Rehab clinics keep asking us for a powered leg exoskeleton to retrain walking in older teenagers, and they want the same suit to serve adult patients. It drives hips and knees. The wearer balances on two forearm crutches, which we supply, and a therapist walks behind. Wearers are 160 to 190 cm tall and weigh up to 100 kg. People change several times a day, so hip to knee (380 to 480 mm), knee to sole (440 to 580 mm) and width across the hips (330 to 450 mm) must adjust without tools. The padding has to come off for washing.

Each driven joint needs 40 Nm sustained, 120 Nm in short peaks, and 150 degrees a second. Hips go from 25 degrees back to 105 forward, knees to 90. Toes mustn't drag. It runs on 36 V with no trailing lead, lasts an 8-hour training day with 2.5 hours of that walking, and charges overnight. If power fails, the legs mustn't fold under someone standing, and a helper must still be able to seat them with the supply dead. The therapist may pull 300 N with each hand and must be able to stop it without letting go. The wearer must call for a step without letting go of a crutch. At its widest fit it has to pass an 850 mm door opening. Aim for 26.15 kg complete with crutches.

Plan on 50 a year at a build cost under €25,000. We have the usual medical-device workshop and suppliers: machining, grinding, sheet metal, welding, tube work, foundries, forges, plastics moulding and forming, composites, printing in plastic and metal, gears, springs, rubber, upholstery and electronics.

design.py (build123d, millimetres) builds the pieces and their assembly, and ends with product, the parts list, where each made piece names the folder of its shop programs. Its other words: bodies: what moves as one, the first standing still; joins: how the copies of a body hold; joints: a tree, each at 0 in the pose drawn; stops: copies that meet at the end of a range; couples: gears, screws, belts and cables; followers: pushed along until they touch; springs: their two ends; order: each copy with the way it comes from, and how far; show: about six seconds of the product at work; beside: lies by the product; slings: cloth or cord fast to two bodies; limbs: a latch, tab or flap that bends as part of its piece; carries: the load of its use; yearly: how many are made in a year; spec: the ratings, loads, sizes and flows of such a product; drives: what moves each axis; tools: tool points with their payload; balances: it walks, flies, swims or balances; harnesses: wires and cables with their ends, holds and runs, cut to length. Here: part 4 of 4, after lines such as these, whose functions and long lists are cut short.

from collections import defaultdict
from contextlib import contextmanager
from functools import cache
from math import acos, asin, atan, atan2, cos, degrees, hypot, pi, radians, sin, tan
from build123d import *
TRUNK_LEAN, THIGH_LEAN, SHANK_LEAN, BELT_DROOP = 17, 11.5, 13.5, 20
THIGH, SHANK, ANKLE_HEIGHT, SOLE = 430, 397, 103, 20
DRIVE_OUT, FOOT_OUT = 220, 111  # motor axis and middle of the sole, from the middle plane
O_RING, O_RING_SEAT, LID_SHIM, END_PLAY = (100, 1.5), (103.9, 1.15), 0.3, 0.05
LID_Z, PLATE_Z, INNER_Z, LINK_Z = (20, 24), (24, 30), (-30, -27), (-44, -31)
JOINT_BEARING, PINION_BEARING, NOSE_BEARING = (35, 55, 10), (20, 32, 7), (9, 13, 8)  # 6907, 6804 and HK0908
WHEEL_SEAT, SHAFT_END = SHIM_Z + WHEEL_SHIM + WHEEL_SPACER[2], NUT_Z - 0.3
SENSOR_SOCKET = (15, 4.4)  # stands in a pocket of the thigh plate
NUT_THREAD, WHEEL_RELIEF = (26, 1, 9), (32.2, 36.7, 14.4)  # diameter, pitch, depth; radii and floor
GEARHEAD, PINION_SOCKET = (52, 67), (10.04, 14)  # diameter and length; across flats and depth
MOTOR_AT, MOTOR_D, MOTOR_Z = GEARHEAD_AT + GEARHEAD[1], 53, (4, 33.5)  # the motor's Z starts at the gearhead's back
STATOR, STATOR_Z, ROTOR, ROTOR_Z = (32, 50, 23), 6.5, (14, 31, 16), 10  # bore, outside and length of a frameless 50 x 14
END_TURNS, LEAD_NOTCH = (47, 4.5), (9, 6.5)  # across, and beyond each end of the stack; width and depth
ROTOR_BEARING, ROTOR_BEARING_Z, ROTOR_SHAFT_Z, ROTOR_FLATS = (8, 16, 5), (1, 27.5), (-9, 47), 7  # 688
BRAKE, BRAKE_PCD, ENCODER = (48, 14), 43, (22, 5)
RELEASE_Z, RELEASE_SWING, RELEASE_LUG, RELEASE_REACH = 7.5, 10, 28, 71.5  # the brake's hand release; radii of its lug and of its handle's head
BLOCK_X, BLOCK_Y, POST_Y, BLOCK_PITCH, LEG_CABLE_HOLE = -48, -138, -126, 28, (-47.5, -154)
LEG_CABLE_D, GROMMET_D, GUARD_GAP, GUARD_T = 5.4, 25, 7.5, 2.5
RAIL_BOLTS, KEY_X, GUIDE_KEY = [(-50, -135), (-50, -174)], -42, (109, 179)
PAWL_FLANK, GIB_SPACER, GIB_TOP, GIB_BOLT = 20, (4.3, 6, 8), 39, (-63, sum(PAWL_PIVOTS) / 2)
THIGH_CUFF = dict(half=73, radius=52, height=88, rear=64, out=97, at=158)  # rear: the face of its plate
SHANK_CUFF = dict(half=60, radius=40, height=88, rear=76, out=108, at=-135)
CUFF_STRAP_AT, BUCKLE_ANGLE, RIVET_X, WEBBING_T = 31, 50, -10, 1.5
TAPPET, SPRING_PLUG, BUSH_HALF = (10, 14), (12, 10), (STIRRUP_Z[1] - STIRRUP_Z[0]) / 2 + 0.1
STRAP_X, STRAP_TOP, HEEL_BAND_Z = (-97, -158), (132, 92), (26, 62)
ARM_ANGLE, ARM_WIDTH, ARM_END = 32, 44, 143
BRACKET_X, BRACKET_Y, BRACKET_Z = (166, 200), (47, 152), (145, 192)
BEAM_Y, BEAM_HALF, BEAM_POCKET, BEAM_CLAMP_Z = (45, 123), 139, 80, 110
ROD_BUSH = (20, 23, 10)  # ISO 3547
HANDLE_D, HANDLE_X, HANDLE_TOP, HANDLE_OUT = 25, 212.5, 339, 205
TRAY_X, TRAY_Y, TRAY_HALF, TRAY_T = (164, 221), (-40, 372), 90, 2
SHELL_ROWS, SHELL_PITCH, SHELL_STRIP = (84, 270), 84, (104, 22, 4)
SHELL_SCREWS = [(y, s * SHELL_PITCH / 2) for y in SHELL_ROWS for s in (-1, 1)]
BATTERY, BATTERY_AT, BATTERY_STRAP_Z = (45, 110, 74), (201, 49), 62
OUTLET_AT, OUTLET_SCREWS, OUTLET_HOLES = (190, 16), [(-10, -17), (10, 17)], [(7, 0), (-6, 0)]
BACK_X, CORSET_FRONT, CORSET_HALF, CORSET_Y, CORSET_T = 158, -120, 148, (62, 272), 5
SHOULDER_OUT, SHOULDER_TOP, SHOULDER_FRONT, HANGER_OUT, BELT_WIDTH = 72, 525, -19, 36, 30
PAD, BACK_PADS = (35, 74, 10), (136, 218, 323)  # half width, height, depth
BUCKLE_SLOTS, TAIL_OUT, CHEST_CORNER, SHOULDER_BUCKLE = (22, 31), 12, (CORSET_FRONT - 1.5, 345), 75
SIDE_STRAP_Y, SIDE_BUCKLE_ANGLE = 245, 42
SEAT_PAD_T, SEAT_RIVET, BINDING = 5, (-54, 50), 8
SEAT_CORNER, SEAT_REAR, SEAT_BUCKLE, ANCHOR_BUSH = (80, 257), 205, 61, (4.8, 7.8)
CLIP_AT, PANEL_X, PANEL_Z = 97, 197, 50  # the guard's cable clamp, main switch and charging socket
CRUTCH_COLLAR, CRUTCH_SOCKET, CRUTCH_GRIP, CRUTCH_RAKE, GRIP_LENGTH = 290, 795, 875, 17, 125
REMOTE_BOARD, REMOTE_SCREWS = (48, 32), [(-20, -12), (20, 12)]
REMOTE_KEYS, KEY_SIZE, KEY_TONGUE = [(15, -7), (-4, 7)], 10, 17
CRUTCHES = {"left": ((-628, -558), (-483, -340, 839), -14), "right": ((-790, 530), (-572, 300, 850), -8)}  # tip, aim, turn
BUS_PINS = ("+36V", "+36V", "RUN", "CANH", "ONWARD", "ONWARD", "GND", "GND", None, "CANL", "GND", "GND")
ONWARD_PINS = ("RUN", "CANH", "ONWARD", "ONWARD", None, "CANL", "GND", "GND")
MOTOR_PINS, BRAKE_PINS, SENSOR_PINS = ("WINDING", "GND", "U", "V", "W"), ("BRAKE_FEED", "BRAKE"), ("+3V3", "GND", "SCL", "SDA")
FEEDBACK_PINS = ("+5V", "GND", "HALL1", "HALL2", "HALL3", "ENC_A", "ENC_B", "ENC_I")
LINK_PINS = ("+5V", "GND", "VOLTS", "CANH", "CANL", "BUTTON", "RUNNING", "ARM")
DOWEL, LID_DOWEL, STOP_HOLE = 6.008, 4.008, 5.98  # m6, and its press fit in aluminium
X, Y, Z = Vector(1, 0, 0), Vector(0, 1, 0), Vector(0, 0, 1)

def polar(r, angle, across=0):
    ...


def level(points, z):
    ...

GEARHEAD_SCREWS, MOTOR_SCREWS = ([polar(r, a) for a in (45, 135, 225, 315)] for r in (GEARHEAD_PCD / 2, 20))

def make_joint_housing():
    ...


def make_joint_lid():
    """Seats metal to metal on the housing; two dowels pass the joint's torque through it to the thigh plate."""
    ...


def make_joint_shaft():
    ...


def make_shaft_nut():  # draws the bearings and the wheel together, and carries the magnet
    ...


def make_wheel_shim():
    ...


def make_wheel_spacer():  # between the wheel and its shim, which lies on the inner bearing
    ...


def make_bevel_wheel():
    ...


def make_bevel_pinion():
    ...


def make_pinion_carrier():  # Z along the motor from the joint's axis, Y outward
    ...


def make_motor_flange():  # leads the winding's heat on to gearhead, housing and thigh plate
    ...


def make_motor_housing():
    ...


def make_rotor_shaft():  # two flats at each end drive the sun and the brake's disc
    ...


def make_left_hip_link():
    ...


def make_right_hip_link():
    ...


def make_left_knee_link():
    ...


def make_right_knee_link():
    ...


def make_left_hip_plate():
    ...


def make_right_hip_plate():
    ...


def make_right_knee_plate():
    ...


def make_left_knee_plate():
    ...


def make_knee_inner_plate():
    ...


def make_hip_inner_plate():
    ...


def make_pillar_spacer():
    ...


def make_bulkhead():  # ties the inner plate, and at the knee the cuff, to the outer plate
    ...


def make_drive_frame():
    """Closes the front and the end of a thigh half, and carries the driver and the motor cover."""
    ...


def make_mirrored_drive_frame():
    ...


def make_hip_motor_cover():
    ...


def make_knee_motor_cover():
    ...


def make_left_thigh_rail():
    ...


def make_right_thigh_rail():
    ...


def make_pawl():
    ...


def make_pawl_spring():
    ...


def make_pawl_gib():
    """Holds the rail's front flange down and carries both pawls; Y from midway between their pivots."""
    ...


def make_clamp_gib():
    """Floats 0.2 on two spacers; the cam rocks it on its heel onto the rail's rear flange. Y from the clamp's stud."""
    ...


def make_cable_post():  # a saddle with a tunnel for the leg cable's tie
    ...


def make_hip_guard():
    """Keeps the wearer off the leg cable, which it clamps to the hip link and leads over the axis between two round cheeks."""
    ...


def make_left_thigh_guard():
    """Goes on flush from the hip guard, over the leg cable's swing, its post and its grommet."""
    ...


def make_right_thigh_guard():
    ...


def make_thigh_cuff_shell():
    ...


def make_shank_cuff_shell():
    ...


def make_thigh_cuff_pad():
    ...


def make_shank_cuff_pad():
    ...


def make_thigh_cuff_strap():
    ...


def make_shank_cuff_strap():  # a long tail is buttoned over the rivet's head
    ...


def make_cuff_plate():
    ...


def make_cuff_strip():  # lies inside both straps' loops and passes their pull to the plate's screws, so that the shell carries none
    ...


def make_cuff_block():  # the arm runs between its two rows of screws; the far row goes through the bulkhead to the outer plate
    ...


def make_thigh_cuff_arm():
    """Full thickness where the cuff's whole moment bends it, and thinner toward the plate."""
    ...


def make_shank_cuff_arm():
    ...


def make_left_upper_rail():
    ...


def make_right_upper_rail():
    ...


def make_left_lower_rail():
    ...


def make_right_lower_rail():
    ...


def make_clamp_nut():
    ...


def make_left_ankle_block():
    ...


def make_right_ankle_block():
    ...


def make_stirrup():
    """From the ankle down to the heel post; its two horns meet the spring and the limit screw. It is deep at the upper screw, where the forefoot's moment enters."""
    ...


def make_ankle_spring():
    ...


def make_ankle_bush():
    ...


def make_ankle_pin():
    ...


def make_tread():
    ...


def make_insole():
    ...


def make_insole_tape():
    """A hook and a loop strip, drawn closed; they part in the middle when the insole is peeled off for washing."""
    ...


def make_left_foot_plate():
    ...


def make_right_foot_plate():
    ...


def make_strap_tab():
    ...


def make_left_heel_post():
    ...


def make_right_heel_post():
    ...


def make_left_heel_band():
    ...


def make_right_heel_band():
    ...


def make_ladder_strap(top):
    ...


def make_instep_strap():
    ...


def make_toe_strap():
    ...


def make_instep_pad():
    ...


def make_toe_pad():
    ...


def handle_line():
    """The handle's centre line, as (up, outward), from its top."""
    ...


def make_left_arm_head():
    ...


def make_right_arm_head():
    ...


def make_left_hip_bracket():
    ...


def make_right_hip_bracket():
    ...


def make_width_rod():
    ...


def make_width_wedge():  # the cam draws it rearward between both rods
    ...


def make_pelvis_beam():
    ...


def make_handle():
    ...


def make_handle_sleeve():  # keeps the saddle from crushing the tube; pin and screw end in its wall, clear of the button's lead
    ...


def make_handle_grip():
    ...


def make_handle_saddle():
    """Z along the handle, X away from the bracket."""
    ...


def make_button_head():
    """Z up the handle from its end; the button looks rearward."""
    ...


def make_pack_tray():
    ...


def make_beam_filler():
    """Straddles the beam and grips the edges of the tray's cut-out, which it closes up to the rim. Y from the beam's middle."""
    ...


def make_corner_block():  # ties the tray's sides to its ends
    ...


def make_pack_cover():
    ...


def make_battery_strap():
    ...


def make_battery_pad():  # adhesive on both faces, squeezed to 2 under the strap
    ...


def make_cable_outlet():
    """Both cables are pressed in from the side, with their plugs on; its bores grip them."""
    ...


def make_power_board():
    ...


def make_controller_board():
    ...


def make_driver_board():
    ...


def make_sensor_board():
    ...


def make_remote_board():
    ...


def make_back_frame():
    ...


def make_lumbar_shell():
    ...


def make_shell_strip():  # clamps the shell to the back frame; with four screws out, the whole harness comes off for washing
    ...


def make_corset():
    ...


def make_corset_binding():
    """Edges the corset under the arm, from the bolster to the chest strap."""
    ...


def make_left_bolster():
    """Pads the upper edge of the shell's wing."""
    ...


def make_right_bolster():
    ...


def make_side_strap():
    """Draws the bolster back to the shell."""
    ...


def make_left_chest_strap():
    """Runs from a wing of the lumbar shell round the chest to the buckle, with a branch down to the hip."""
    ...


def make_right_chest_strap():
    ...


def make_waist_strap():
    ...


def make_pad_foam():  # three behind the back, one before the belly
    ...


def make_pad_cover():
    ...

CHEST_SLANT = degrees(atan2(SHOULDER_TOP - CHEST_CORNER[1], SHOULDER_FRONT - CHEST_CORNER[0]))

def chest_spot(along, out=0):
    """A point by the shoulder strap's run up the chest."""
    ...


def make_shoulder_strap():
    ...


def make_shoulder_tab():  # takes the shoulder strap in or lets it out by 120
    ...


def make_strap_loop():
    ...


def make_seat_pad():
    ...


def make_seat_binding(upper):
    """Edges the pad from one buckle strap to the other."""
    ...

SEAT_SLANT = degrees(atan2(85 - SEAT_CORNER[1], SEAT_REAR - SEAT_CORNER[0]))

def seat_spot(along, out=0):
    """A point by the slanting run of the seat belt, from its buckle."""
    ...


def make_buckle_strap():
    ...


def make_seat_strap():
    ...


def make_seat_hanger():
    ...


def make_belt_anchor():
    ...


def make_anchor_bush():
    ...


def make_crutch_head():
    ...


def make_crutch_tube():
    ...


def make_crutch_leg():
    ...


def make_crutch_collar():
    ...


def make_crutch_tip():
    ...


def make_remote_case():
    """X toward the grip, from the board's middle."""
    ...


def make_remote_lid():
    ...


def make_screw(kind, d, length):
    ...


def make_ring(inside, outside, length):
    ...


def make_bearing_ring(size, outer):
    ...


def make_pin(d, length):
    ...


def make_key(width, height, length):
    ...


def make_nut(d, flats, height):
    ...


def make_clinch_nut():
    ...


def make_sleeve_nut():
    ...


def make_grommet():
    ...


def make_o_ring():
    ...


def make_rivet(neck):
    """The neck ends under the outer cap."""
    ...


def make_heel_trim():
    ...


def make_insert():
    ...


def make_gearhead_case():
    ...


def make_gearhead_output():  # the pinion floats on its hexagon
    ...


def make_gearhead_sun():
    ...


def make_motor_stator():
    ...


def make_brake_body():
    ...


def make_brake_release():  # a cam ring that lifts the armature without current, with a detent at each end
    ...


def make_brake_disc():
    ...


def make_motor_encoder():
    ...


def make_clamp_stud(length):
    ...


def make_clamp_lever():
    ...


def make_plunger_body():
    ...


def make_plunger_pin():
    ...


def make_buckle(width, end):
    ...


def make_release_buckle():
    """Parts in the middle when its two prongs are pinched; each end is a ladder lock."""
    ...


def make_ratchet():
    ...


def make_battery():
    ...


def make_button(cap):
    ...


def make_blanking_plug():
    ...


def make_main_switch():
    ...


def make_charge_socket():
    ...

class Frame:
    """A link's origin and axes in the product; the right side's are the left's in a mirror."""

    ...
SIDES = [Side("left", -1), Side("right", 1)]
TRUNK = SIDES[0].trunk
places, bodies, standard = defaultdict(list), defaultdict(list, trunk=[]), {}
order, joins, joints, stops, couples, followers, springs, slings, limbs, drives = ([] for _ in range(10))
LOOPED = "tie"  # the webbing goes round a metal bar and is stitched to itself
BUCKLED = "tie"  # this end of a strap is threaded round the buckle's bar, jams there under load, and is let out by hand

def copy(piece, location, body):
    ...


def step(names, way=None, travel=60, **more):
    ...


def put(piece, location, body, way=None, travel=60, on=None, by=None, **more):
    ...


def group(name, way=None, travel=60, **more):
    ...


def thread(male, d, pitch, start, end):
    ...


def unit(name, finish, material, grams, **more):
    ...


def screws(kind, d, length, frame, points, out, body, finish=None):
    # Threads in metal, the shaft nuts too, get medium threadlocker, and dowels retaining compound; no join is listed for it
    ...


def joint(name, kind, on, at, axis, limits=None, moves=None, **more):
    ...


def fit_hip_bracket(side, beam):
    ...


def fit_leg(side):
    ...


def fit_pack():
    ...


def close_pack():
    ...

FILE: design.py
def fit_corset():
    """All of the harness is sewn on the bench, and then screwed on."""
    t, inside = TRUNK, BACK_X - 3
    with group("corset", -t.x, 250):
        corset = put("Corset", t.place(), "trunk")
        for x, y, inward in [(inside - CORSET_T, y, -X) for y in BACK_PADS] + [(CORSET_FRONT + CORSET_T, 178, X)]:
            put("Pad foam", t.place((x, y, 0), inward, Z), "trunk", t.way(inward), 30, corset, "glue")
            put("Pad cover", t.place((x, y, 0), inward, Z), "trunk", t.way(inward), 30, corset, "sew")  # the belly pad is fast to one flap only, so that the corset opens
        shell = put("Lumbar shell", t.place(), "trunk", t.x, 140, corset, "sew")
        waists = [put("Waist strap", side.trunk.place((0, 121, 0)), "trunk", -t.x, 230, corset, "sew") for side in SIDES]
        chests = [put(f"{side.hand} chest strap", side.trunk.flat(), "trunk", -t.x, 230, corset, "sew") for side in SIDES]
        for straps, y in ((waists, 121), (chests, 240.5)):
            buckle = put("Belt buckle", t.place((CORSET_FRONT - 1.5, y, 0), -X, Z), "trunk", -t.x, 20)
            joins.extend([strap, buckle, BUCKLED] for strap in straps)
        for side, chest in zip(SIDES, chests):
            s, out = side.trunk, polar(1, CHEST_SLANT + 90)
            put("Corset binding", s.flat((0, 0, CORSET_HALF + 0.5)), "trunk", s.z, 20, corset, "sew")
            bolster = put(f"{side.hand} bolster", s.flat(), "trunk", s.z, 30, corset, "sew")
            strap = put("Side strap", s.place((0, SIDE_STRAP_Y, 0)), "trunk", s.x + s.z, 30, bolster, "sew")
            joins.append([strap, shell, "sew"])
            (x, z), (cx, cz) = polar(1, SIDE_BUCKLE_ANGLE), (inside - 85, CORSET_HALF - 85)
            put("Cuff buckle", s.place((cx + 89.5 * x, SIDE_STRAP_Y, cz + 89.5 * z), (x, 0, z), (-z, 0, x)), "trunk", s.way((x, 0, z)), 20, strap, "sew")  # its strap is one length
            shoulder = put("Shoulder strap", s.flat((0, 0, SHOULDER_OUT)), "trunk", t.y, 150, corset, "sew")
            put("Strap loop", s.sub((78, SHOULDER_TOP, SHOULDER_OUT), degrees(atan2(385 - SHOULDER_TOP, inside - 78))).flat((72, 5, 0)), "trunk", t.x, 40, shoulder, "sew")
            buckle = put("Belt buckle", s.place((*chest_spot(SHOULDER_BUCKLE, 1.5), SHOULDER_OUT), out, polar(1, CHEST_SLANT)), "trunk", s.way(out), 20, shoulder, "sew")
            joins.append([put("Shoulder tab", s.flat((0, 0, SHOULDER_OUT)), "trunk", on=chest, by="sew", in_place="threaded"), buckle, BUCKLED])
    step([copy("Shell strip", t.place((inside, y, 0), -X, Z), "trunk") for y in SHELL_ROWS], -t.x, 30)
    screws("ISO10642", 5, 12, t, [(inside - SHELL_STRIP[2], y, z) for y, z in SHELL_SCREWS], -X, "trunk", "stainless steel")


def fit_seat_belt():
    t, face, (x, z) = TRUNK, DRIVE_OUT + PLATE_Z[1], seat_spot(0)
    run, normal = (way.rotate(Axis.Y, -SEAT_SLANT) for way in (X, Z))
    with group("seat", path=[-t.x * 2, -t.y * 60, t.x * 150]):
        pad = put("Seat pad", SIDES[0].belt.place(), "trunk")
        for edge in ("Upper", "Lower"):
            put(edge + " seat binding", SIDES[0].belt.place(), "trunk", SIDES[0].belt.x, 20, pad, "sew")
        for side in SIDES:
            put("Seat hanger", side.trunk.flat((0, 0, HANGER_OUT)), "trunk", -side.belt.x, 20, pad, "sew")
            put("Pad rivet", side.belt.place((SEAT_REAR - SEAT_PAD_T - 0.3, *SEAT_RIVET), X), "trunk", side.belt.x, 10, pad, "stake")
    for side in SIDES:
        b, arm = side.belt, side("hip arm")
        screws("ISO7380", 4, 6, side.trunk, [(TRAY_X[0] - 1.5, -16, HANGER_OUT)], -X, "trunk")
        put("Anchor bush", b.place((0, 0, face)), side("thigh"), b.z, 15)
        anchor = put("Belt anchor", b.place((0, 0, SEAT_CORNER[1] - 1)), arm, b.z, 15)
        screws("ISO7380-2", 6, 14, b, [(0, 0, face + ANCHOR_BUSH[1])], Z, side("thigh"))
        screws("ISO7380-2", 6, 6, side.knee, [(0, 0, face)], Z, side("lower thigh"))
        buckle = put("Seat buckle", b.place(Vector(x, 0, z) + normal * 1.5, normal, run), side("seat buckle"), b.way(normal), 20)
        strap = put("Seat strap", b.place(), arm, on=anchor, by=LOOPED, in_place="threaded")
        rear = put("Buckle strap", b.place(), "trunk", on=pad, by="sew", in_place="threaded")
        joins.extend([[rear, buckle, LOOPED], [strap, buckle, "tie"]])  # the seat strap jams round the buckle's bar, and is let out by hand
        joint(side("seat buckle"), "hinge", arm, b.point(32, 0, SEAT_CORNER[1]), -Y, (0, 32), flexes=strap)
        followers.append({"joint": side("seat buckle"), "between": [buckle, side.copy["hip"]["cover"]], "toward": -1})
        slings.append([rear, "trunk", side("seat buckle")])


def fit_crutch(name):
    (x, y), aim, turn = CRUTCHES[name]
    up = (Vector(aim) - Vector(x, y, 0)).normalized()
    across = up.cross(Vector(*polar(1, turn))).normalized()
    f, before = Frame((x, y, 19 * hypot(up.X, up.Y) + 3 * (1 - up.Z)), across.cross(up), across, up), len(bodies["trunk"])
    with group(name + " crutch", -X, 100):
        step([copy("Crutch " + piece, f.place(), "trunk") for piece in ("head", "tube", "collar", "leg", "tip")])
        if name == "right":
            r = f.sub((-GRIP_LENGTH - 28, 0, CRUTCH_GRIP - 4))
            put("Remote case", r.place(), "trunk", -f.x, 25, "Crutch head-2", "glue")
            put("Remote board", r.place((0, 0, 8)), "trunk", up, 20)
            lid, half = put("Remote lid", r.place(), "trunk", up, 20), KEY_SIZE / 2 + 0.4
            limbs.extend({"name": key, "of": lid, "box": [[a - KEY_TONGUE, b - half, 14.5], [a + half, b + half, 20]], "at": r.point(a - KEY_TONGUE, b, 17), "axis": r.y, "range": [0, 2]}
                         for key, (a, b) in zip(("step key", "mode key"), REMOTE_KEYS))
            screws("TAPPING", 2.2, 16, r, level(REMOTE_SCREWS, 18), Z, "trunk")
    return bodies["trunk"][before:]


PACK = fit_pack()
for each in SIDES:
    fit_hip_bracket(each, PACK["beam"])
for each in SIDES:
    fit_leg(each)
close_pack()
fit_corset()
fit_seat_belt()
crutches = [name for hand in CRUTCHES for name in fit_crutch(hand)]

# ---------------------------------------------------------------- wiring
# Rails: 36 V from the two packs in parallel (20 A fuse each), through a soft-starting transistor switch to four feeds, one a drive (10 A fuse each).
#        A drive takes 4.6 A at its rating; its driver holds the feed to 9 A, which gives the peak torque up to 70 degrees a second.
#        12 V 0.5 A behind the main switch, for the stop loop; from it 5 V 0.5 A for the controller.
#        Each driver makes 12 V for its gates, 5 V for the encoder, and 3.3 V for itself and the angle sensor.
# Motors: each on J3 of the driver beside it, with its thermistor ("motor leads", 5 A, 15 A peak); encoder on J4 ("feedback"); brake on J6 ("brake").
# Joint angle sensors: J5 of that driver ("angle sensor"). Drivers: power board J3 and J4, "leg" to the hip, "thigh" on to the knee, with CAN.
# Stop button: power board J6 ("right handle"). Control button: J5 ("left handle").
# RUN is high only while the stop loop is closed, the controller holds ARM high and no charger is plugged in.
#        Without RUN the 36 V switch opens, and each driver also shuts its bridge and lets its brake close. Any loss of supply closes the brakes too.
#        A driver in reset does the same, by pull-down resistors. At arming it tries its brake with the motor, and so finds a hand release left open.
# Brakes: each behind a 0.5 A fuse on its driver; lifted with 36 V for 0.1 s, then held at 40% of that, with 1 W.
# A charge of 360 Wh lasts a training day of 8 hours: 2.7 hours of walking at 110 W, and 6 W while the wearer is fitted, sits, or stands on the brakes.
FEED_AMPS, MOTOR_AMPS = 4.6, 5
COLOURS = ("red", "black", "yellow", "green", "blue", "white", "orange", "violet")
harnesses = []


def harness(name, after, first, last, via, wires, holds=None, **more):
    """From one plug to another; wires are (net, pin, pin, kind, amps). CAN goes in a twisted pair."""
    pair = [[net, str(a), str(b), kind.split()[-1], amps] for net, a, b, kind, amps in wires if net.startswith("CAN")]
    harnesses.append({"name": name, "after": after, "ends": {"a": first, "b": last}, "holds": holds or {}, "runs": [{"via": ["a", *via, "b"], **more}],
                      "wires": [[net, f"a.{a}", f"b.{b}", kind, amps] for net, a, b, kind, amps in wires if not net.startswith("CAN")],
                      "cables": [{"kind": "2x0.14 twisted pair robot cable", "d": 2.2, "from": "a", "to": "b", "cores": pair}] if pair else []})


def bus_wire(net, a, b):
    """Each pole of a feed has two wires and two contacts."""
    signal = {"RUN": "white", "CANH": "yellow", "CANL": "green"}.get(net)
    return (net, a, b, f"AWG26 PTFE {signal}", 0.05) if signal else (net, a, b, "AWG22 PTFE " + ("black" if net == "GND" else "red"), FEED_AMPS / 2)


def socket(board, ref, **more):
    return {"board": board, "ref": ref, **more}


def terminal(on, by, frame, at, out, row, **more):
    return {"on": on, "by": by, "at": frame.point(*at), "out": frame.way(out), "row": frame.way(row), **more}


def hold(frame, at, along, **by):
    return {**by, "at": frame.point(*at), "along": frame.way(along)}


def led(frame, length, *points):
    return [length, *(frame.point(*p) for p in points)]


def one_to_one(nets, kind, amps):
    return [(net, pin, pin, f"{kind} {colour}", amps) for pin, (net, colour) in enumerate(zip(nets, COLOURS), 1)]


def wire_drive(side, which):
    f, c, lead, back = side.drive[which], side.copy[which], Vector(-12, 0, -5) / 13, MOTOR_AT + MOTOR_Z[1]
    harness(side(which + " motor leads"), c["plate"], terminal(c["stator"], "lead", f, (-END_TURNS[0] / 2, -MOTOR_AT - STATOR_Z - 2, 0), -X, Z, pitch=1.6), socket(c["driver"], "J3", fitted_in_place=True),
            led(f, 47, (-32, -137, -8), (-41, -135, -17)), [(*wire[:4], MOTOR_AMPS if wire[0] in "UVW" else 0.01) for wire in one_to_one(MOTOR_PINS, "AWG20 PTFE", 0)])
    harness(side(which + " brake"), c["plate"], terminal(c["brake"], "lead", f, (-BRAKE[0] / 2, -back - 2, 0), -X, Z, pitch=1.2), socket(c["driver"], "J6"),
            led(f, 53, (-30, -160, -5)), one_to_one(BRAKE_PINS, "AWG26 PTFE", 0.25))
    harness(side(which + " feedback"), c["plate"], terminal(c["encoder"], "lead", f, lead * ENCODER[0] / 2 - Y * (back + BRAKE[1] + 3), lead, lead.cross(Y), pitch=0.8), socket(c["driver"], "J4"),
            led(f, 145, (-25, -176, -12), (-28, -160, -14), (-30, -140, -20), (-34, -112, -17), (-40, -86, -12)), one_to_one(FEEDBACK_PINS, "AWG30 PTFE", 0.05))
    plug = SENSOR_SOCKET[0] * (-1 if f.mirrored else 1)
    harness(side(which + " angle sensor"), "@" + side(which + " frame"), socket(c["sensor"], "J1"), socket(c["driver"], "J5"),
            [*led(f, 32, (0.8 * plug, -11, 22.6), (0.15 * plug, -20, 22.6)), "way", *led(f, 113, (-22, -53, 22.6), (-24, -62, 22.7), (-25, -68, 18), (-29, -72, 1), (-38, -73, -6))],
            one_to_one(SENSOR_PINS, "AWG30 PTFE", 0.02), {"way": hold(f, (0, -27.5, 22.2), -Y, by="glue", on=c["lid"])})  # a dab of glue keeps the slack off the turning nut


def wire_side(side):
    t, c, h, k, power = side.trunk, side.copy, side.drive["hip"], side.drive["knee"], PACK["power"]
    feeds = {"+36V": f"HIP_{side.hand[0]}>+36V", "ONWARD": f"KNEE_{side.hand[0]}>ONWARD"}
    pins = lambda plug, name: [pin for pin, net in enumerate(plug, 1) if net == name]
    onward = [bus_wire(net, a, b) for net in ("ONWARD>+36V", "GND", "RUN", "CANH", "CANL") for a, b in zip(pins(ONWARD_PINS, net.split(">")[0]), pins(BUS_PINS, net.split(">")[-1]))]
    outlets = [hold(t, (OUTLET_AT[0] + x, OUTLET_AT[1] + y, TRAY_HALF + 2.5), Z, by=c["outlet"], after=c["outlet"]) for x, y in OUTLET_HOLES]
    link = t.sub((0, 0, DRIVE_OUT), ARM_ANGLE)
    # The leg cable is made with both plugs on. It goes into the open hip module, and stays with the leg when that is taken off.
    harness(side("leg"), "@" + side("hip module"), socket(power, f"J{3 + t.mirrored}", after=c["outlet"]), socket(c["hip"]["driver"], "J1"),
            [57, "outlet", *led(t, 200, (190, 5, 125), (150, 20, 150), (116, 62, 170)), "guard", *led(h, 270, (10, -2, -47.5), (-24, -62, -47.5)), "post", *led(h, 65, (*LEG_CABLE_HOLE, -28))],
            [bus_wire(feeds.get(net, net), pin, pin) for pin, net in enumerate(BUS_PINS, 1) if net],
            {"outlet": outlets[0], "guard": hold(link, (CLIP_AT, 0, LINK_Z[0] - LEG_CABLE_D / 2), -X, by=c["guard"], after="@" + side("hip guard")),
             "post": hold(h, (BLOCK_X, POST_Y, INNER_Z[0] - 13 - LEG_CABLE_D / 2), -Y, tie=c["post"], after=c["post"])}, cover="braid")
    harness(side("thigh"), "@" + side("hip module"), socket(c["hip"]["driver"], "J2", fitted_in_place=True), socket(c["knee"]["driver"], "J1", fitted_in_place=True),
            [*led(h, 175, (-40, -146, -19), (-22, -163, -24), (0, -169, -27), (20, -172, -20), (29, -174, 0), (33, -168, 14)), "upper",
             *led(h, 230, (35, -115, 17), (37, -98, 2), (39, -115, -13), (39, -184, -13)), "lower",
             *led(k, 140, (38, -148, -15), (24, -148, -22), (12, -164, -26), (0, -168, -27), (-24, -165, -23), (-44, -157, -19))], onward,
            {"upper": hold(h, (35, -152, 17), Y, tie=c["hip"]["frame"]), "lower": hold(k, (41, -166, -13), Y, tie=c["knee"]["frame"])}, cover="braid")
    nets = ("+12V", "LOOP") if t.mirrored else ("BUTTON", "GND")
    harness(side("handle"), c["nut"], terminal(c["button"], "lead", t, (HANDLE_X, HANDLE_TOP + 9, HANDLE_OUT), -Y, X, pitch=1.6), socket(power, f"J{5 + t.mirrored}", fitted_in_place=True, after=c["outlet"]),
            [31, "head", *led(t, 424, *[(HANDLE_X, *p[:2]) for p in handle_line()[1:]], (210, 70, 138), (192, 22, 122)), "outlet", 34], one_to_one(nets, "AWG24 silicone", 0.1),
            {"head": hold(t, (HANDLE_X, HANDLE_TOP - 23, HANDLE_OUT), -Y, by=c["knob"]), "outlet": outlets[1]}, cover="sleeve")
    harness(side("battery"), c["battery"], terminal(c["battery"], "lead", t, (204, BATTERY_AT[0] - BATTERY[1] / 2, 24), -Y, Z, pitch=5), socket(power, f"J{1 + t.mirrored}", keyed="label; the two sockets are in parallel"),
            led(t, 140, (212, 45, 22)), [(f"PACK_{side.hand[0]}", 2, 2, "AWG14 red silicone", 10), ("GND", 1, 1, "AWG14 black silicone", 10)])
    for which in side.drive:
        wire_drive(side, which)


def wire_pack():
    t, power = TRUNK, PACK["power"]
    harness("controller", PACK["switch"], socket(power, "J9"), socket(PACK["controller"], "J1"), [120, "beam", 105, "tray", 98], one_to_one(LINK_PINS, "AWG26 silicone", 0.3),
            {"beam": hold(t, (BRACKET_X[1] + 0.2, BEAM_Y[1] - 1.5, 0), Y, by="tape", on=PACK["beam"]), "tray": hold(t, (TRAY_X[0] + TRAY_T + 2.2, 215, 0), Y, by="tape", on=PACK["tray"])}, cover="braid")
    harness("main switch", "Socket nut-1", socket(power, "J7"), terminal(PACK["switch"], "spade 4.8", t, (PANEL_X, TRAY_Y[0] + 11, PANEL_Z), Y, Z, pitch=7), [30], one_to_one(("SWITCH", "ON"), "AWG22 silicone", 0.5))
    harness("charger", "Socket nut-1", socket(power, "J8"), terminal(PACK["socket"], "solder", t, (PANEL_X, TRAY_Y[0] + 13, -PANEL_Z), Y, Z, pitch=4), [34],
            [("CHARGE", 1, 1, "AWG22 red silicone", 2), ("GND", 3, 2, "AWG22 black silicone", 2)])


wire_pack()
for each in SIDES:
    wire_side(each)

BLACK, SATIN, CLOTH, WEBBING = "#1b1b1d anodised aluminium", "#1d1d1f plastic", "#202024 fabric", "#29292b fabric"
MADE = [
    ("aluminium 7075-T6", BLACK, ["Joint housing", "Joint lid", "Pinion carrier", "Shaft nut", "Pawl", "Pawl gib", "Clamp gib", "Cuff plate", "Cuff block", "Thigh cuff arm", "Shank cuff arm",
                                  "Handle sleeve", "Stirrup", "Pelvis beam", "Handle saddle", "Back frame", "Left foot plate", "Right foot plate"]
     + [f"{hand} {piece}" for hand in ("Left", "Right") for piece in ("hip link", "knee link", "hip plate", "knee plate", "thigh rail", "upper rail", "lower rail", "ankle block", "heel post", "arm head", "hip bracket")]),
    ("aluminium 5052-H32", BLACK, ["Hip inner plate", "Knee inner plate", "Hip motor cover", "Knee motor cover", "Left heel band", "Right heel band", "Pack tray", "Battery strap"]),
    ("aluminium 7075-T6", "aluminium", ["Wheel spacer"]),
    ("aluminium 6061-T4", BLACK, ["Handle"]),
    ("aluminium 6061-T6", BLACK, ["Motor flange", "Motor housing", "Bulkhead", "Pillar spacer", "Strap tab", "Shell strip", "Cuff strip", "Corner block"]),
    ("alloy steel 42CrMo4", "blackened steel", ["Joint shaft", "Width rod", "Belt anchor"]),
    ("stainless steel 303", "stainless steel", ["Ankle pin", "Clamp nut", "Rotor shaft"]),
    ("phosphor bronze", "bronze", ["Ankle bush", "Width wedge"]),
    ("free-cutting steel 11SMnPb30", "blackened steel", ["Anchor bush"]),
    ("PA12", SATIN, ["Drive frame", "Mirrored drive frame", "Cable post", "Hip guard", "Left thigh guard", "Right thigh guard", "Cable outlet", "Beam filler", "Button head", "Remote case", "Remote lid"]),
    ("FR4", "green", ["Power board", "Controller board", "Driver board", "Sensor board", "Remote board"]),
    ("ABS V0", "#242426 plastic", ["Pack cover"]),
    ("PP", SATIN, ["Thigh cuff shell", "Shank cuff shell", "Instep strap", "Toe strap", "Lumbar shell"]),
    ("rubber NR", "black rubber", ["Tread"]),
    ("foam", "black foam", ["Insole", "Battery pad", "Pad foam"]),
    ("fabric", CLOTH, ["Thigh cuff pad", "Shank cuff pad", "Instep pad", "Toe pad", "Corset", "Left bolster", "Right bolster", "Pad cover", "Shoulder strap", "Seat pad"]),
    ("fabric", WEBBING, ["Thigh cuff strap", "Shank cuff strap", "Left chest strap", "Right chest strap", "Waist strap", "Side strap", "Shoulder tab", "Strap loop", "Seat strap", "Buckle strap", "Seat hanger",
                         "Upper seat binding", "Lower seat binding", "Corset binding"]),
]
PLANETARY, HOLDING_BRAKE = "planetary gearhead 52 mm 53:1, 45 Nm briefly, hexagon shaft 10", "spring-applied holding brake 48 x 14 with latching hand release, 0.62 Nm, 36 V, 6 W to lift and 1 W to hold"
FRAMELESS = "frameless brushless motor 50 x 14 with thermistor, 36 V 200 W, 0.5 Nm, 1.4 Nm peak"
BEVEL_SET = "bevel gear set module 2, 16:48, generated, 16MnCr5 hardened 60 HRC, lapped as a pair"  # the gear maker finishes bore, keyways and journals to order
CRUTCH, PLUNGER = "forearm crutch, 10 heights, 130 kg", "indexing plunger M6 with spring, pin 3 mm"
BUTTON_THREAD = [thread(True, 16, 1, [0, 0, 0], [0, 0, -16])]
CLAMP_STUDS = {"Thigh clamp": 15, "Shank clamp": 18, "Width clamp": 20}
pieces = {name: {"folder": name.lower().replace(" ", "_"), "material": material, "finish": finish} for material, finish, names in MADE for name in names}
pieces["Joint shaft"]["threads"] = [thread(False, *NUT_THREAD[:2], [0, 0, SHAFT_END], [0, 0, SHAFT_END - NUT_THREAD[2]])]
pieces["Shaft nut"]["threads"] = [thread(True, *NUT_THREAD[:2], [0, 0, -2], [0, 0, -7])]
pieces.update(standard)
pieces.update({f"{name} stud": unit(f"cam lever clamp M6 x {n}", "blackened steel", "steel", 10, threads=[thread(True, 6, 1, [0, 0, 0], [0, 0, -n])]) for name, n in CLAMP_STUDS.items()})
pieces.update({f"{name} lever": unit(f"cam lever clamp M6 x {n}", BLACK, "aluminium", 17) for name, n in CLAMP_STUDS.items()})
pieces.update({
    "Gearhead case": unit(PLANETARY, "steel", "steel", 585, threads=[thread(False, 5, 0.8, [x, y, 0], [x, y, 10]) for x, y in GEARHEAD_SCREWS]
                          + [thread(False, 3, 0.5, [x, y, GEARHEAD[1]], [x, y, GEARHEAD[1] - 8]) for x, y in MOTOR_SCREWS]),  # sold without its motor adapter
    "Gearhead output": unit(PLANETARY, "steel", "steel", 105),
    "Gearhead sun": unit(PLANETARY, "steel", "steel", 10),
    "Motor stator": unit(FRAMELESS, "copper", "steel", 90),
    "Motor rotor": unit(FRAMELESS, "steel", "steel", 60),
    "Brake body": unit(HOLDING_BRAKE, "zinc steel", "steel", 85),
    "Brake disc": unit(HOLDING_BRAKE, "steel", "steel", 10),
    "Brake release": unit(HOLDING_BRAKE, "zinc steel", "steel", 10, threads=[thread(False, 4, 0.7, [-RELEASE_LUG, 0, RELEASE_Z], [8 - RELEASE_LUG, 0, RELEASE_Z])]),
    "Bevel wheel": unit(BEVEL_SET, "steel", "steel", 435),
    "Bevel pinion": unit(BEVEL_SET, "steel", "steel", 78),
    "Motor encoder": unit("magnetic kit encoder 5 V, 500 lines with commutation tracks, on a 48 mm plate", "black plastic", "PA6", 8),
    "Rotor bearing inner ring": {"bought": "BEARING 688"},
    "Rotor bearing outer ring": {"bought": "BEARING 688"},
    "Encoder magnet": {"bought": "MAGNET 4x2"},  # magnetised across its diameter
    "Needle bearing": unit("drawn cup needle bearing HK0908 9x13x8", "steel", "steel", 3),
    "Lid O-ring": {"bought": "ORING 100x1.5", "material": "rubber NBR"},
    "Lid shim": unit("shim ring DIN 988 45x55x0.3", "steel", "steel", 2),
    "Lid dowel": unit("hardened dowel pin ISO 8734 4 m6 x 16", "steel", "steel", 2),
    "Strap rivet": unit("double-cap rivet 9 mm for webbing", "chrome", "brass", 1, set=True),
    "Pad rivet": unit("double-cap rivet 9 mm with long stem", "chrome", "brass", 1, set=True),
    "Heel trim": unit("rubber edge trim for 2 mm sheet, 135 long", "black rubber", "rubber", 3),
    "Insole tape": unit("self-adhesive hook and loop tape 25 x 80, both halves", CLOTH, "PA6", 2),
    "Handle pin": {"bought": "ISO2338 5x16"},
    "Rod bush": unit("PTFE-lined wrapped bush ISO 3547 20x23x10", "zinc steel", "steel", 7),
    "Joint bearing inner ring": unit("sealed ball bearing 6907 2RS 35x55x10", "steel", "steel", 26),
    "Joint bearing outer ring": unit("sealed ball bearing 6907 2RS 35x55x10", "steel", "steel", 48),
    "Pinion bearing inner ring": {"bought": "BEARING 6804"},
    "Pinion bearing outer ring": {"bought": "BEARING 6804"},
    "Wheel shim": unit("shim ring DIN 988 35x42x0.5", "steel", "steel", 2),
    "Wheel key": unit("parallel key DIN 6885 A 6x6x18", "steel", "steel", 5),
    "Guide key": unit("parallel key DIN 6885 A 8x7x70", "steel", "steel", 30),
    "Stop pin": unit("hardened dowel pin ISO 8734 6 m6 x 20", "steel", "steel", 4),
    "Flange dowel": unit("hardened dowel pin ISO 8734 6 m6 x 8", "steel", "steel", 2),
    "Rail dowel": unit("hardened dowel pin ISO 8734 6 m6 x 10", "steel", "steel", 2),
    "Wedge pin": {"bought": "ISO2338 3x16"},
    "Spring tappet": unit("hardened cylindrical roller DIN 5402 10 x 14", "steel", "steel", 9),
    "Sensor magnet": {"bought": "MAGNET 6x3"},  # magnetised across its diameter
    "Insert": {"bought": "INSERT M3x4"},
    "Standoff": {"bought": "STANDOFF M3x8"},
    "Washer M4": {"bought": "ISO7089 M4"},
    "Clinch nut": {"bought": "CLINCH M4"},
    "Sleeve nut": unit("sleeve nut M5 x 7 with flat head 12", "stainless steel", "steel", 2, threads=[thread(False, 5, 0.8, [0, 0, 1], [0, 0, -7])]),
    "Gib spacer": unit("spacer sleeve 4.3 x 6 x 8", "stainless steel", "steel", 1),
    "Grommet": unit("open grommet for a 25 mm hole in 3 mm sheet", "black rubber", "rubber", 2),
    "Instep ladder strap": unit("toothed ladder strap 22 x 180", SATIN, "PA6", 9),
    "Toe ladder strap": unit("toothed ladder strap 22 x 140", SATIN, "PA6", 7),
    "Seat buckle": unit("aluminium ladder buckle for 30 mm webbing, 3 kN", "#6a6c70 anodised aluminium", "aluminium", 16),
    "Socket nut": {"bought": "ISO4035 M8x1"},
    "Charging socket": {"bought": "JACK 5.5x2.1"},
    "Main switch": unit("snap-in rocker switch 48 V 6 A", "black plastic", "PA6", 5),
    "Pawl spring": {"folder": "pawl_spring", "material": "spring steel", "finish": "steel"},
    "Ankle spring": {"folder": "ankle_spring", "material": "spring steel", "finish": "steel"},
    "Index plunger body": unit(PLUNGER, "stainless steel", "steel", 4, threads=[thread(True, 6, 1, [0, 0, 0], [0, 0, -10])]),
    "Index plunger pin": unit(PLUNGER, "blackened steel", "steel", 4),
    "Cuff buckle": unit("ladder buckle for 25 mm webbing", "#38383b plastic", "acetal (POM)", 7),
    "Belt buckle": unit("side-release buckle for 38 mm webbing, adjustable at both ends", "#38383b plastic", "acetal (POM)", 19),
    "Ratchet buckle": unit("ratchet buckle for 22 mm strap", SATIN, "aluminium", 24, threads=[thread(False, 4, 0.7, [0, 0, 0], [0, 0, 4])]),
    "Handle grip": unit("ribbed foam rubber grip for 25 mm tube, 160 long", "#222326 rubber", "foam rubber", 35),
    "Battery pack": unit("lithium-ion battery pack 36 V 5 Ah 20 A with protection board and thermistor", "#1f5fae plastic", "lithium-ion cells", 780),
    "Stop button": unit("latching emergency stop button 16 mm NC 48 V 3 A", "#7a1512 plastic", "PA6", 14, threads=BUTTON_THREAD),
    "Control button": unit("push button 16 mm NO 48 V 3 A", "black plastic", "PA6", 12, threads=BUTTON_THREAD),
    "Button nut": unit("panel nut M16x1", "brass", "brass", 2, threads=[thread(False, 16, 1, [0, 0, 0], [0, 0, 3])]),
    "Blanking plug": unit("blanking plug for a 24 mm hole", "black rubber", "rubber", 2),
    "Crutch head": unit(CRUTCH, "#121213 plastic", "PA6", 260),
    "Crutch tube": unit(CRUTCH, BLACK, "aluminium", 140),
    "Crutch leg": unit(CRUTCH, BLACK, "aluminium", 90),
    "Crutch collar": unit(CRUTCH, "#6d747b plastic", "PP", 5),
    "Crutch tip": unit(CRUTCH, "#6d7882 rubber", "rubber", 50),
})


def copies(piece, shape):
    return [place * shape for place in places[piece]]


if __name__ == "__main__":
    assembly = Compound(children=[
        *copies("Pack tray", make_pack_tray()),  # Pack tray
        *copies("Standoff", make_ring(3, 4.2, 8)),  # Standoff
        *copies("Clinch nut", make_clinch_nut()),  # Clinch nut
        *copies("Corner block", make_corner_block()),  # Corner block
        *copies("Button screw M3x8", make_screw("ISO7380", 3, 8)),  # Button screw M3x8
        *copies("Countersunk screw M3x12", make_screw("ISO10642", 3, 12)),  # Countersunk screw M3x12
        *copies("Button screw M4x6", make_screw("ISO7380", 4, 6)),  # Button screw M4x6
        *copies("Pelvis beam", make_pelvis_beam()),  # Pelvis beam
        *copies("Back frame", make_back_frame()),  # Back frame
        *copies("Countersunk screw M6x16", make_screw("ISO10642", 6, 16)),  # Countersunk screw M6x16
        *copies("Beam filler", make_beam_filler()),  # Beam filler
        *copies("Power board", make_power_board()),  # Power board
        *copies("Button screw M3x6", make_screw("ISO7380", 3, 6)),  # Button screw M3x6
        *copies("Controller board", make_controller_board()),  # Controller board
        *copies("Main switch", make_main_switch()),  # Main switch
        *copies("Charging socket", make_charge_socket()),  # Charging socket
        *copies("Socket nut", make_nut(8, 13, 4)),  # Socket nut
        *copies("Rod bush", make_ring(ROD_BUSH[0], ROD_BUSH[1] + 0.05, ROD_BUSH[2])),  # Rod bush
        *copies("Width wedge", make_width_wedge()),  # Width wedge
        *copies("Wedge pin", make_pin(3, 16)),  # Wedge pin
        *copies("Width clamp stud", make_clamp_stud(CLAMP_STUDS["Width clamp"])),  # Width clamp stud
        *copies("Width clamp lever", make_clamp_lever()),  # Width clamp lever
        *copies("Left hip bracket", make_left_hip_bracket()),  # Left hip bracket
        *copies("Width rod", make_width_rod()),  # Width rod
        *copies("Button screw M5x30", make_screw("ISO7380", 5, 30)),  # Button screw M5x30
        *copies("Left arm head", make_left_arm_head()),  # Left arm head
        *copies("Cap screw M8x40", make_screw("ISO4762", 8, 40)),  # Cap screw M8x40
        *copies("Cap screw M8x30", make_screw("ISO4762", 8, 30)),  # Cap screw M8x30
        *copies("Handle pin", make_pin(5, 16)),  # Handle pin
        *copies("Handle", make_handle()),  # Handle
        *copies("Handle sleeve", make_handle_sleeve()),  # Handle sleeve
        *copies("Handle grip", make_handle_grip()),  # Handle grip
        *copies("Button head", make_button_head()),  # Button head
        *copies("Control button", make_button(7)),  # Control button
        *copies("Button nut", make_nut(16, 18, 3)),  # Button nut
        *copies("Tapping screw 2.9x9.5", make_screw("TAPPING", 2.9, 9.5)),  # Tapping screw 2.9x9.5
        *copies("Blanking plug", make_blanking_plug()),  # Blanking plug
        *copies("Handle saddle", make_handle_saddle()),  # Handle saddle
        *copies("Button screw M5x10", make_screw("ISO7380", 5, 10)),  # Button screw M5x10
        *copies("Cap screw M4x20", make_screw("ISO4762", 4, 20)),  # Cap screw M4x20
        *copies("Right hip bracket", make_right_hip_bracket()),  # Right hip bracket
        *copies("Right arm head", make_right_arm_head()),  # Right arm head
        *copies("Stop button", make_button(11)),  # Stop button
        *copies("Joint housing", make_joint_housing()),  # Joint housing
        *copies("Stop pin", make_pin(DOWEL, 20)),  # Stop pin
        *copies("Joint bearing inner ring", make_bearing_ring(JOINT_BEARING, False)),  # Joint bearing inner ring
        *copies("Joint bearing outer ring", make_bearing_ring(JOINT_BEARING, True)),  # Joint bearing outer ring
        *copies("Joint shaft", make_joint_shaft()),  # Joint shaft
        *copies("Wheel spacer", make_wheel_spacer()),  # Wheel spacer
        *copies("Wheel shim", make_wheel_shim()),  # Wheel shim
        *copies("Wheel key", make_key(6, 6, 18)),  # Wheel key
        *copies("Bevel wheel", make_bevel_wheel()),  # Bevel wheel
        *copies("Shaft nut", make_shaft_nut()),  # Shaft nut
        *copies("Sensor magnet", make_pin(6, 3)),  # Sensor magnet
        *copies("Lid dowel", make_pin(LID_DOWEL, 16)),  # Lid dowel
        *copies("Lid shim", make_ring(45, JOINT_BEARING[1] - 0.2, LID_SHIM)),  # Lid shim
        *copies("Lid O-ring", make_o_ring()),  # Lid O-ring
        *copies("Joint lid", make_joint_lid()),  # Joint lid
        *copies("Needle bearing", make_ring(NOSE_BEARING[0] + 0.03, *NOSE_BEARING[1:])),  # Needle bearing
        *copies("Pinion carrier", make_pinion_carrier()),  # Pinion carrier
        *copies("Pinion bearing inner ring", make_bearing_ring(PINION_BEARING, False)),  # Pinion bearing inner ring
        *copies("Pinion bearing outer ring", make_bearing_ring(PINION_BEARING, True)),  # Pinion bearing outer ring
        *copies("Bevel pinion", make_bevel_pinion()),  # Bevel pinion
        *copies("Gearhead case", make_gearhead_case()),  # Gearhead case
        *copies("Gearhead output", make_gearhead_output()),  # Gearhead output
        *copies("Gearhead sun", make_gearhead_sun()),  # Gearhead sun
        *copies("Motor flange", make_motor_flange()),  # Motor flange
        *copies("Rotor shaft", make_rotor_shaft()),  # Rotor shaft
        *copies("Motor rotor", make_ring(*ROTOR)),  # Motor rotor
        *copies("Rotor bearing inner ring", make_bearing_ring(ROTOR_BEARING, False)),  # Rotor bearing inner ring
        *copies("Rotor bearing outer ring", make_bearing_ring(ROTOR_BEARING, True)),  # Rotor bearing outer ring
        *copies("Encoder magnet", make_pin(4, 2)),  # Encoder magnet
        *copies("Motor housing", make_motor_housing()),  # Motor housing
        *copies("Motor stator", make_motor_stator()),  # Motor stator
        *copies("Cap screw M3x8", make_screw("ISO4762", 3, 8)),  # Cap screw M3x8
        *copies("Brake body", make_brake_body()),  # Brake body
        *copies("Brake disc", make_brake_disc()),  # Brake disc
        *copies("Brake release", make_brake_release()),  # Brake release
        *copies("Motor encoder", make_motor_encoder()),  # Motor encoder
        *copies("Cap screw M2x18", make_screw("ISO4762", 2, 18)),  # Cap screw M2x18
        *copies("Cap screw M5x10", make_screw("ISO4762", 5, 10)),  # Cap screw M5x10
        *copies("Cap screw M5x16", make_screw("ISO4762", 5, 16)),  # Cap screw M5x16
        *copies("Sensor board", make_sensor_board()),  # Sensor board
        *copies("Cap screw M2x4", make_screw("ISO4762", 2, 4)),  # Cap screw M2x4
        *copies("Mirrored drive frame", make_mirrored_drive_frame()),  # Mirrored drive frame
        *copies("Insert", make_insert()),  # Insert
        *copies("Pillar spacer", make_pillar_spacer()),  # Pillar spacer
        *copies("Bulkhead", make_bulkhead()),  # Bulkhead
        *copies("Driver board", make_driver_board()),  # Driver board
        *copies("Cap screw M4x50", make_screw("ISO4762", 4, 50)),  # Cap screw M4x50
        *copies("Left knee plate", make_left_knee_plate()),  # Left knee plate
        *copies("Countersunk screw M4x20", make_screw("ISO10642", 4, 20)),  # Countersunk screw M4x20
        *copies("Button screw M3x12", make_screw("ISO7380", 3, 12)),  # Button screw M3x12
        *copies("Button screw M3x5", make_screw("ISO7380", 3, 5)),  # Button screw M3x5
        *copies("Guide key", make_key(8, 7, GUIDE_KEY[1] - GUIDE_KEY[0])),  # Guide key
        *copies("Drive frame", make_drive_frame()),  # Drive frame
        *copies("Left hip plate", make_left_hip_plate()),  # Left hip plate
        *copies("Rail dowel", make_pin(DOWEL, 10)),  # Rail dowel
        *copies("Left thigh rail", make_left_thigh_rail()),  # Left thigh rail
        *copies("Flanged screw M6x20", make_screw("ISO7380-2", 6, 20)),  # Flanged screw M6x20
        *copies("Pawl gib", make_pawl_gib()),  # Pawl gib
        *copies("Pawl spring", make_pawl_spring()),  # Pawl spring
        *copies("Pawl", make_pawl()),  # Pawl
        *copies("Button screw M4x20", make_screw("ISO7380", 4, 20)),  # Button screw M4x20
        *copies("Button screw M6x20", make_screw("ISO7380", 6, 20)),  # Button screw M6x20
        *copies("Button screw M4x14", make_screw("ISO7380", 4, 14)),  # Button screw M4x14
        *copies("Flange dowel", make_pin(DOWEL, 8)),  # Flange dowel
        *copies("Left knee link", make_left_knee_link()),  # Left knee link
        *copies("Countersunk screw M6x10", make_screw("ISO10642", 6, 10)),  # Countersunk screw M6x10
        *copies("Knee inner plate", make_knee_inner_plate()),  # Knee inner plate
        *copies("Washer M4", make_ring(4.3, 9, 0.8)),  # Washer M4
        *copies("Cap screw M4x60", make_screw("ISO4762", 4, 60)),  # Cap screw M4x60
        *copies("Cuff block", make_cuff_block()),  # Cuff block
        *copies("Cap screw M4x65", make_screw("ISO4762", 4, 65)),  # Cap screw M4x65
        *copies("Cap screw M4x10", make_screw("ISO4762", 4, 10)),  # Cap screw M4x10
        *copies("Knee motor cover", make_knee_motor_cover()),  # Knee motor cover
        *copies("Button screw M4x8", make_screw("ISO7380", 4, 8)),  # Button screw M4x8
        *copies("Left hip link", make_left_hip_link()),  # Left hip link
        *copies("Hip inner plate", make_hip_inner_plate()),  # Hip inner plate
        *copies("Grommet", make_grommet()),  # Grommet
        *copies("Hip motor cover", make_hip_motor_cover()),  # Hip motor cover
        *copies("Clamp gib", make_clamp_gib()),  # Clamp gib
        *copies("Gib spacer", make_ring(*GIB_SPACER)),  # Gib spacer
        *copies("Thigh clamp stud", make_clamp_stud(CLAMP_STUDS["Thigh clamp"])),  # Thigh clamp stud
        *copies("Thigh clamp lever", make_clamp_lever()),  # Thigh clamp lever
        *copies("Cable post", make_cable_post()),  # Cable post
        *copies("Left thigh guard", make_left_thigh_guard()),  # Left thigh guard
        *copies("Button screw M4x12", make_screw("ISO7380", 4, 12)),  # Button screw M4x12
        *copies("Thigh cuff arm", make_thigh_cuff_arm()),  # Thigh cuff arm
        *copies("Button screw M5x14", make_screw("ISO7380", 5, 14)),  # Button screw M5x14
        *copies("Button screw M5x12", make_screw("ISO7380", 5, 12)),  # Button screw M5x12
        *copies("Thigh cuff shell", make_thigh_cuff_shell()),  # Thigh cuff shell
        *copies("Thigh cuff pad", make_thigh_cuff_pad()),  # Thigh cuff pad

        *copies("Cuff buckle", make_buckle(26, 15)),  # Cuff buckle
        *copies("Thigh cuff strap", make_thigh_cuff_strap()),  # Thigh cuff strap
        *copies("Cuff plate", make_cuff_plate()),  # Cuff plate
        *copies("Cuff strip", make_cuff_strip()),  # Cuff strip
        *copies("Sleeve nut", make_sleeve_nut()),  # Sleeve nut
        *copies("Button screw M5x8", make_screw("ISO7380", 5, 8)),  # Button screw M5x8
        *copies("Hip guard", make_hip_guard()),  # Hip guard
        *copies("Button screw M3x16", make_screw("ISO7380", 3, 16)),  # Button screw M3x16
        *copies("Button screw M6x8", make_screw("ISO7380", 6, 8)),  # Button screw M6x8
        *copies("Left upper rail", make_left_upper_rail()),  # Left upper rail
        *copies("Left lower rail", make_left_lower_rail()),  # Left lower rail
        *copies("Index plunger body", make_plunger_body()),  # Index plunger body
        *copies("Index plunger pin", make_plunger_pin()),  # Index plunger pin
        *copies("Stirrup", make_stirrup()),  # Stirrup
        *copies("Ankle bush", make_ankle_bush()),  # Ankle bush
        *copies("Left ankle block", make_left_ankle_block()),  # Left ankle block
        *copies("Cap screw M4x25", make_screw("ISO4762", 4, 25)),  # Cap screw M4x25
        *copies("Ankle pin", make_ankle_pin()),  # Ankle pin
        *copies("Spring tappet", make_pin(*TAPPET)),  # Spring tappet
        *copies("Ankle spring", make_ankle_spring()),  # Ankle spring
        *copies("Set screw M12x10", make_screw("ISO4026", *SPRING_PLUG)),  # Set screw M12x10
        *copies("Set screw M10x16", make_screw("ISO4026", 10, 16)),  # Set screw M10x16
        *copies("Left foot plate", make_left_foot_plate()),  # Left foot plate
        *copies("Left heel post", make_left_heel_post()),  # Left heel post
        *copies("Countersunk screw M5x14", make_screw("ISO10642", 5, 14)),  # Countersunk screw M5x14
        *copies("Strap tab", make_strap_tab()),  # Strap tab
        *copies("Tread", make_tread()),  # Tread
        *copies("Insole tape", make_insole_tape()),  # Insole tape
        *copies("Insole", make_insole()),  # Insole
        *copies("Left heel band", make_left_heel_band()),  # Left heel band
        *copies("Instep strap", make_instep_strap()),  # Instep strap
        *copies("Ratchet buckle", make_ratchet()),  # Ratchet buckle
        *copies("Instep pad", make_instep_pad()),  # Instep pad
        *copies("Instep ladder strap", make_ladder_strap(STRAP_TOP[0])),  # Instep ladder strap
        *copies("Toe strap", make_toe_strap()),  # Toe strap
        *copies("Toe pad", make_toe_pad()),  # Toe pad
        *copies("Toe ladder strap", make_ladder_strap(STRAP_TOP[1])),  # Toe ladder strap
        *copies("Cap screw M8x25", make_screw("ISO4762", 8, 25)),  # Cap screw M8x25
        *copies("Clamp nut", make_clamp_nut()),  # Clamp nut
        *copies("Shank clamp stud", make_clamp_stud(CLAMP_STUDS["Shank clamp"])),  # Shank clamp stud
        *copies("Shank clamp lever", make_clamp_lever()),  # Shank clamp lever
        *copies("Shank cuff arm", make_shank_cuff_arm()),  # Shank cuff arm
        *copies("Button screw M5x16", make_screw("ISO7380", 5, 16)),  # Button screw M5x16
        *copies("Shank cuff shell", make_shank_cuff_shell()),  # Shank cuff shell
        *copies("Shank cuff pad", make_shank_cuff_pad()),  # Shank cuff pad
        *copies("Shank cuff strap", make_shank_cuff_strap()),  # Shank cuff strap
        *copies("Strap rivet", make_rivet(2 * WEBBING_T + 0.1)),  # Strap rivet
        *copies("Pad rivet", make_rivet(SEAT_PAD_T + 0.3)),  # Pad rivet
        *copies("Heel trim", make_heel_trim()),  # Heel trim
        *copies("Upper seat binding", make_seat_binding(True)),  # Upper seat binding
        *copies("Lower seat binding", make_seat_binding(False)),  # Lower seat binding
        *copies("Right knee plate", make_right_knee_plate()),  # Right knee plate
        *copies("Right hip plate", make_right_hip_plate()),  # Right hip plate
        *copies("Right thigh rail", make_right_thigh_rail()),  # Right thigh rail
        *copies("Right knee link", make_right_knee_link()),  # Right knee link
        *copies("Right hip link", make_right_hip_link()),  # Right hip link
        *copies("Right thigh guard", make_right_thigh_guard()),  # Right thigh guard
        *copies("Right upper rail", make_right_upper_rail()),  # Right upper rail
        *copies("Right lower rail", make_right_lower_rail()),  # Right lower rail
        *copies("Right ankle block", make_right_ankle_block()),  # Right ankle block
        *copies("Right foot plate", make_right_foot_plate()),  # Right foot plate
        *copies("Right heel post", make_right_heel_post()),  # Right heel post
        *copies("Right heel band", make_right_heel_band()),  # Right heel band
        *copies("Cable outlet", make_cable_outlet()),  # Cable outlet
        *copies("Button screw M4x10", make_screw("ISO7380", 4, 10)),  # Button screw M4x10
        *copies("Battery pack", make_battery()),  # Battery pack
        *copies("Battery strap", make_battery_strap()),  # Battery strap
        *copies("Battery pad", make_battery_pad()),  # Battery pad
        *copies("Pack cover", make_pack_cover()),  # Pack cover
        *copies("Corset", make_corset()),  # Corset
        *copies("Pad foam", make_pad_foam()),  # Pad foam
        *copies("Pad cover", make_pad_cover()),  # Pad cover
        *copies("Lumbar shell", make_lumbar_shell()),  # Lumbar shell
        *copies("Waist strap", make_waist_strap()),  # Waist strap
        *copies("Left chest strap", make_left_chest_strap()),  # Left chest strap
        *copies("Right chest strap", make_right_chest_strap()),  # Right chest strap
        *copies("Belt buckle", make_release_buckle()),  # Belt buckle
        *copies("Corset binding", make_corset_binding()),  # Corset binding
        *copies("Left bolster", make_left_bolster()),  # Left bolster
        *copies("Side strap", make_side_strap()),  # Side strap
        *copies("Shoulder strap", make_shoulder_strap()),  # Shoulder strap
        *copies("Strap loop", make_strap_loop()),  # Strap loop
        *copies("Shoulder tab", make_shoulder_tab()),  # Shoulder tab
        *copies("Right bolster", make_right_bolster()),  # Right bolster
        *copies("Shell strip", make_shell_strip()),  # Shell strip
        *copies("Countersunk screw M5x12", make_screw("ISO10642", 5, 12)),  # Countersunk screw M5x12
        *copies("Seat pad", make_seat_pad()),  # Seat pad
        *copies("Seat hanger", make_seat_hanger()),  # Seat hanger
        *copies("Anchor bush", make_anchor_bush()),  # Anchor bush
        *copies("Belt anchor", make_belt_anchor()),  # Belt anchor
        *copies("Flanged screw M6x14", make_screw("ISO7380-2", 6, 14)),  # Flanged screw M6x14
        *copies("Flanged screw M6x6", make_screw("ISO7380-2", 6, 6)),  # Flanged screw M6x6
        *copies("Seat buckle", make_buckle(32, 22)),  # Seat buckle
        *copies("Seat strap", make_seat_strap()),  # Seat strap
        *copies("Buckle strap", make_buckle_strap()),  # Buckle strap
        *copies("Crutch head", make_crutch_head()),  # Crutch head
        *copies("Crutch tube", make_crutch_tube()),  # Crutch tube
        *copies("Crutch collar", make_crutch_collar()),  # Crutch collar
        *copies("Crutch leg", make_crutch_leg()),  # Crutch leg
        *copies("Crutch tip", make_crutch_tip()),  # Crutch tip
        *copies("Remote case", make_remote_case()),  # Remote case
        *copies("Remote board", make_remote_board()),  # Remote board
        *copies("Remote lid", make_remote_lid()),  # Remote lid
        *copies("Tapping screw 2.2x16", make_screw("TAPPING", 2.2, 16)),  # Tapping screw 2.2x16
    ])


def gait(left, right, seconds):
    """Hip and knee flexion of each leg."""
    drawn = (TRUNK_LEAN - THIGH_LEAN, SHANK_LEAN - THIGH_LEAN)
    return {"move": {f"{side} {name}": a - zero for side, angles in (("left", left), ("right", right)) for name, a, zero in zip(("hip", "knee"), angles, drawn)}, "seconds": seconds}


STAND, LIFT, REACH, PUSH = (TRUNK_LEAN - THIGH_LEAN, SHANK_LEAN - THIGH_LEAN), (52, 66), (38, 6), (-2, 10)
loads = [{"joint": drive["joint"], "newton_metres": drive["rated"]} for drive in drives]
loads += [{"on": side.copy[on], "newtons": n, "way": X} for side in SIDES for on, n in (("grip", 300), ("Thigh plate", 420), ("Shank plate", 900))]
loads += [{"on": side.copy[on], "newtons": n, "way": -X} for side in SIDES for on, n in (("Thigh strip", 420), ("Shank strip", 900))]
product = {
    "name": "ExoAtlet I leg exoskeleton",
    "yearly": 50,
    "pieces": pieces, "bodies": bodies, "joins": joins, "joints": joints, "stops": stops, "couples": couples, "followers": followers,
    "springs": springs, "slings": slings, "limbs": limbs, "drives": drives, "harnesses": harnesses, "order": order,
    "balances": True, "beside": crutches,
    # The limbs of a wearer of 100 kg, at their centres of mass
    "tools": [{"on": side.copy[on], "at": at, "payload_kg": kg} for side in SIDES
              for on, at, kg in (("Thigh", side.knee.point(0, 0.57 * THIGH, THIGH_CUFF["out"]), 10), ("Shank", side.shank.point(30, -0.43 * SHANK, SHANK_CUFF["out"]), 4.6), ("sole", side.foot.point(-60, 0, 50), 1.4))],
    "carries": [{"on": ["Insole-1", "Insole-2"], "newtons": 1000}],  # a wearer of 100 kg
    "show": [gait(LIFT, STAND, 1), gait(REACH, PUSH, 0.8), gait((17, 2), LIFT, 1), gait(PUSH, REACH, 0.8), gait(LIFT, (17, 2), 1), gait(REACH, PUSH, 0.8), gait(STAND, STAND, 1)],
    "spec": {"grams": 25000 + 1150, "volts": 36, "run_hours": 8, "loads": loads},
}
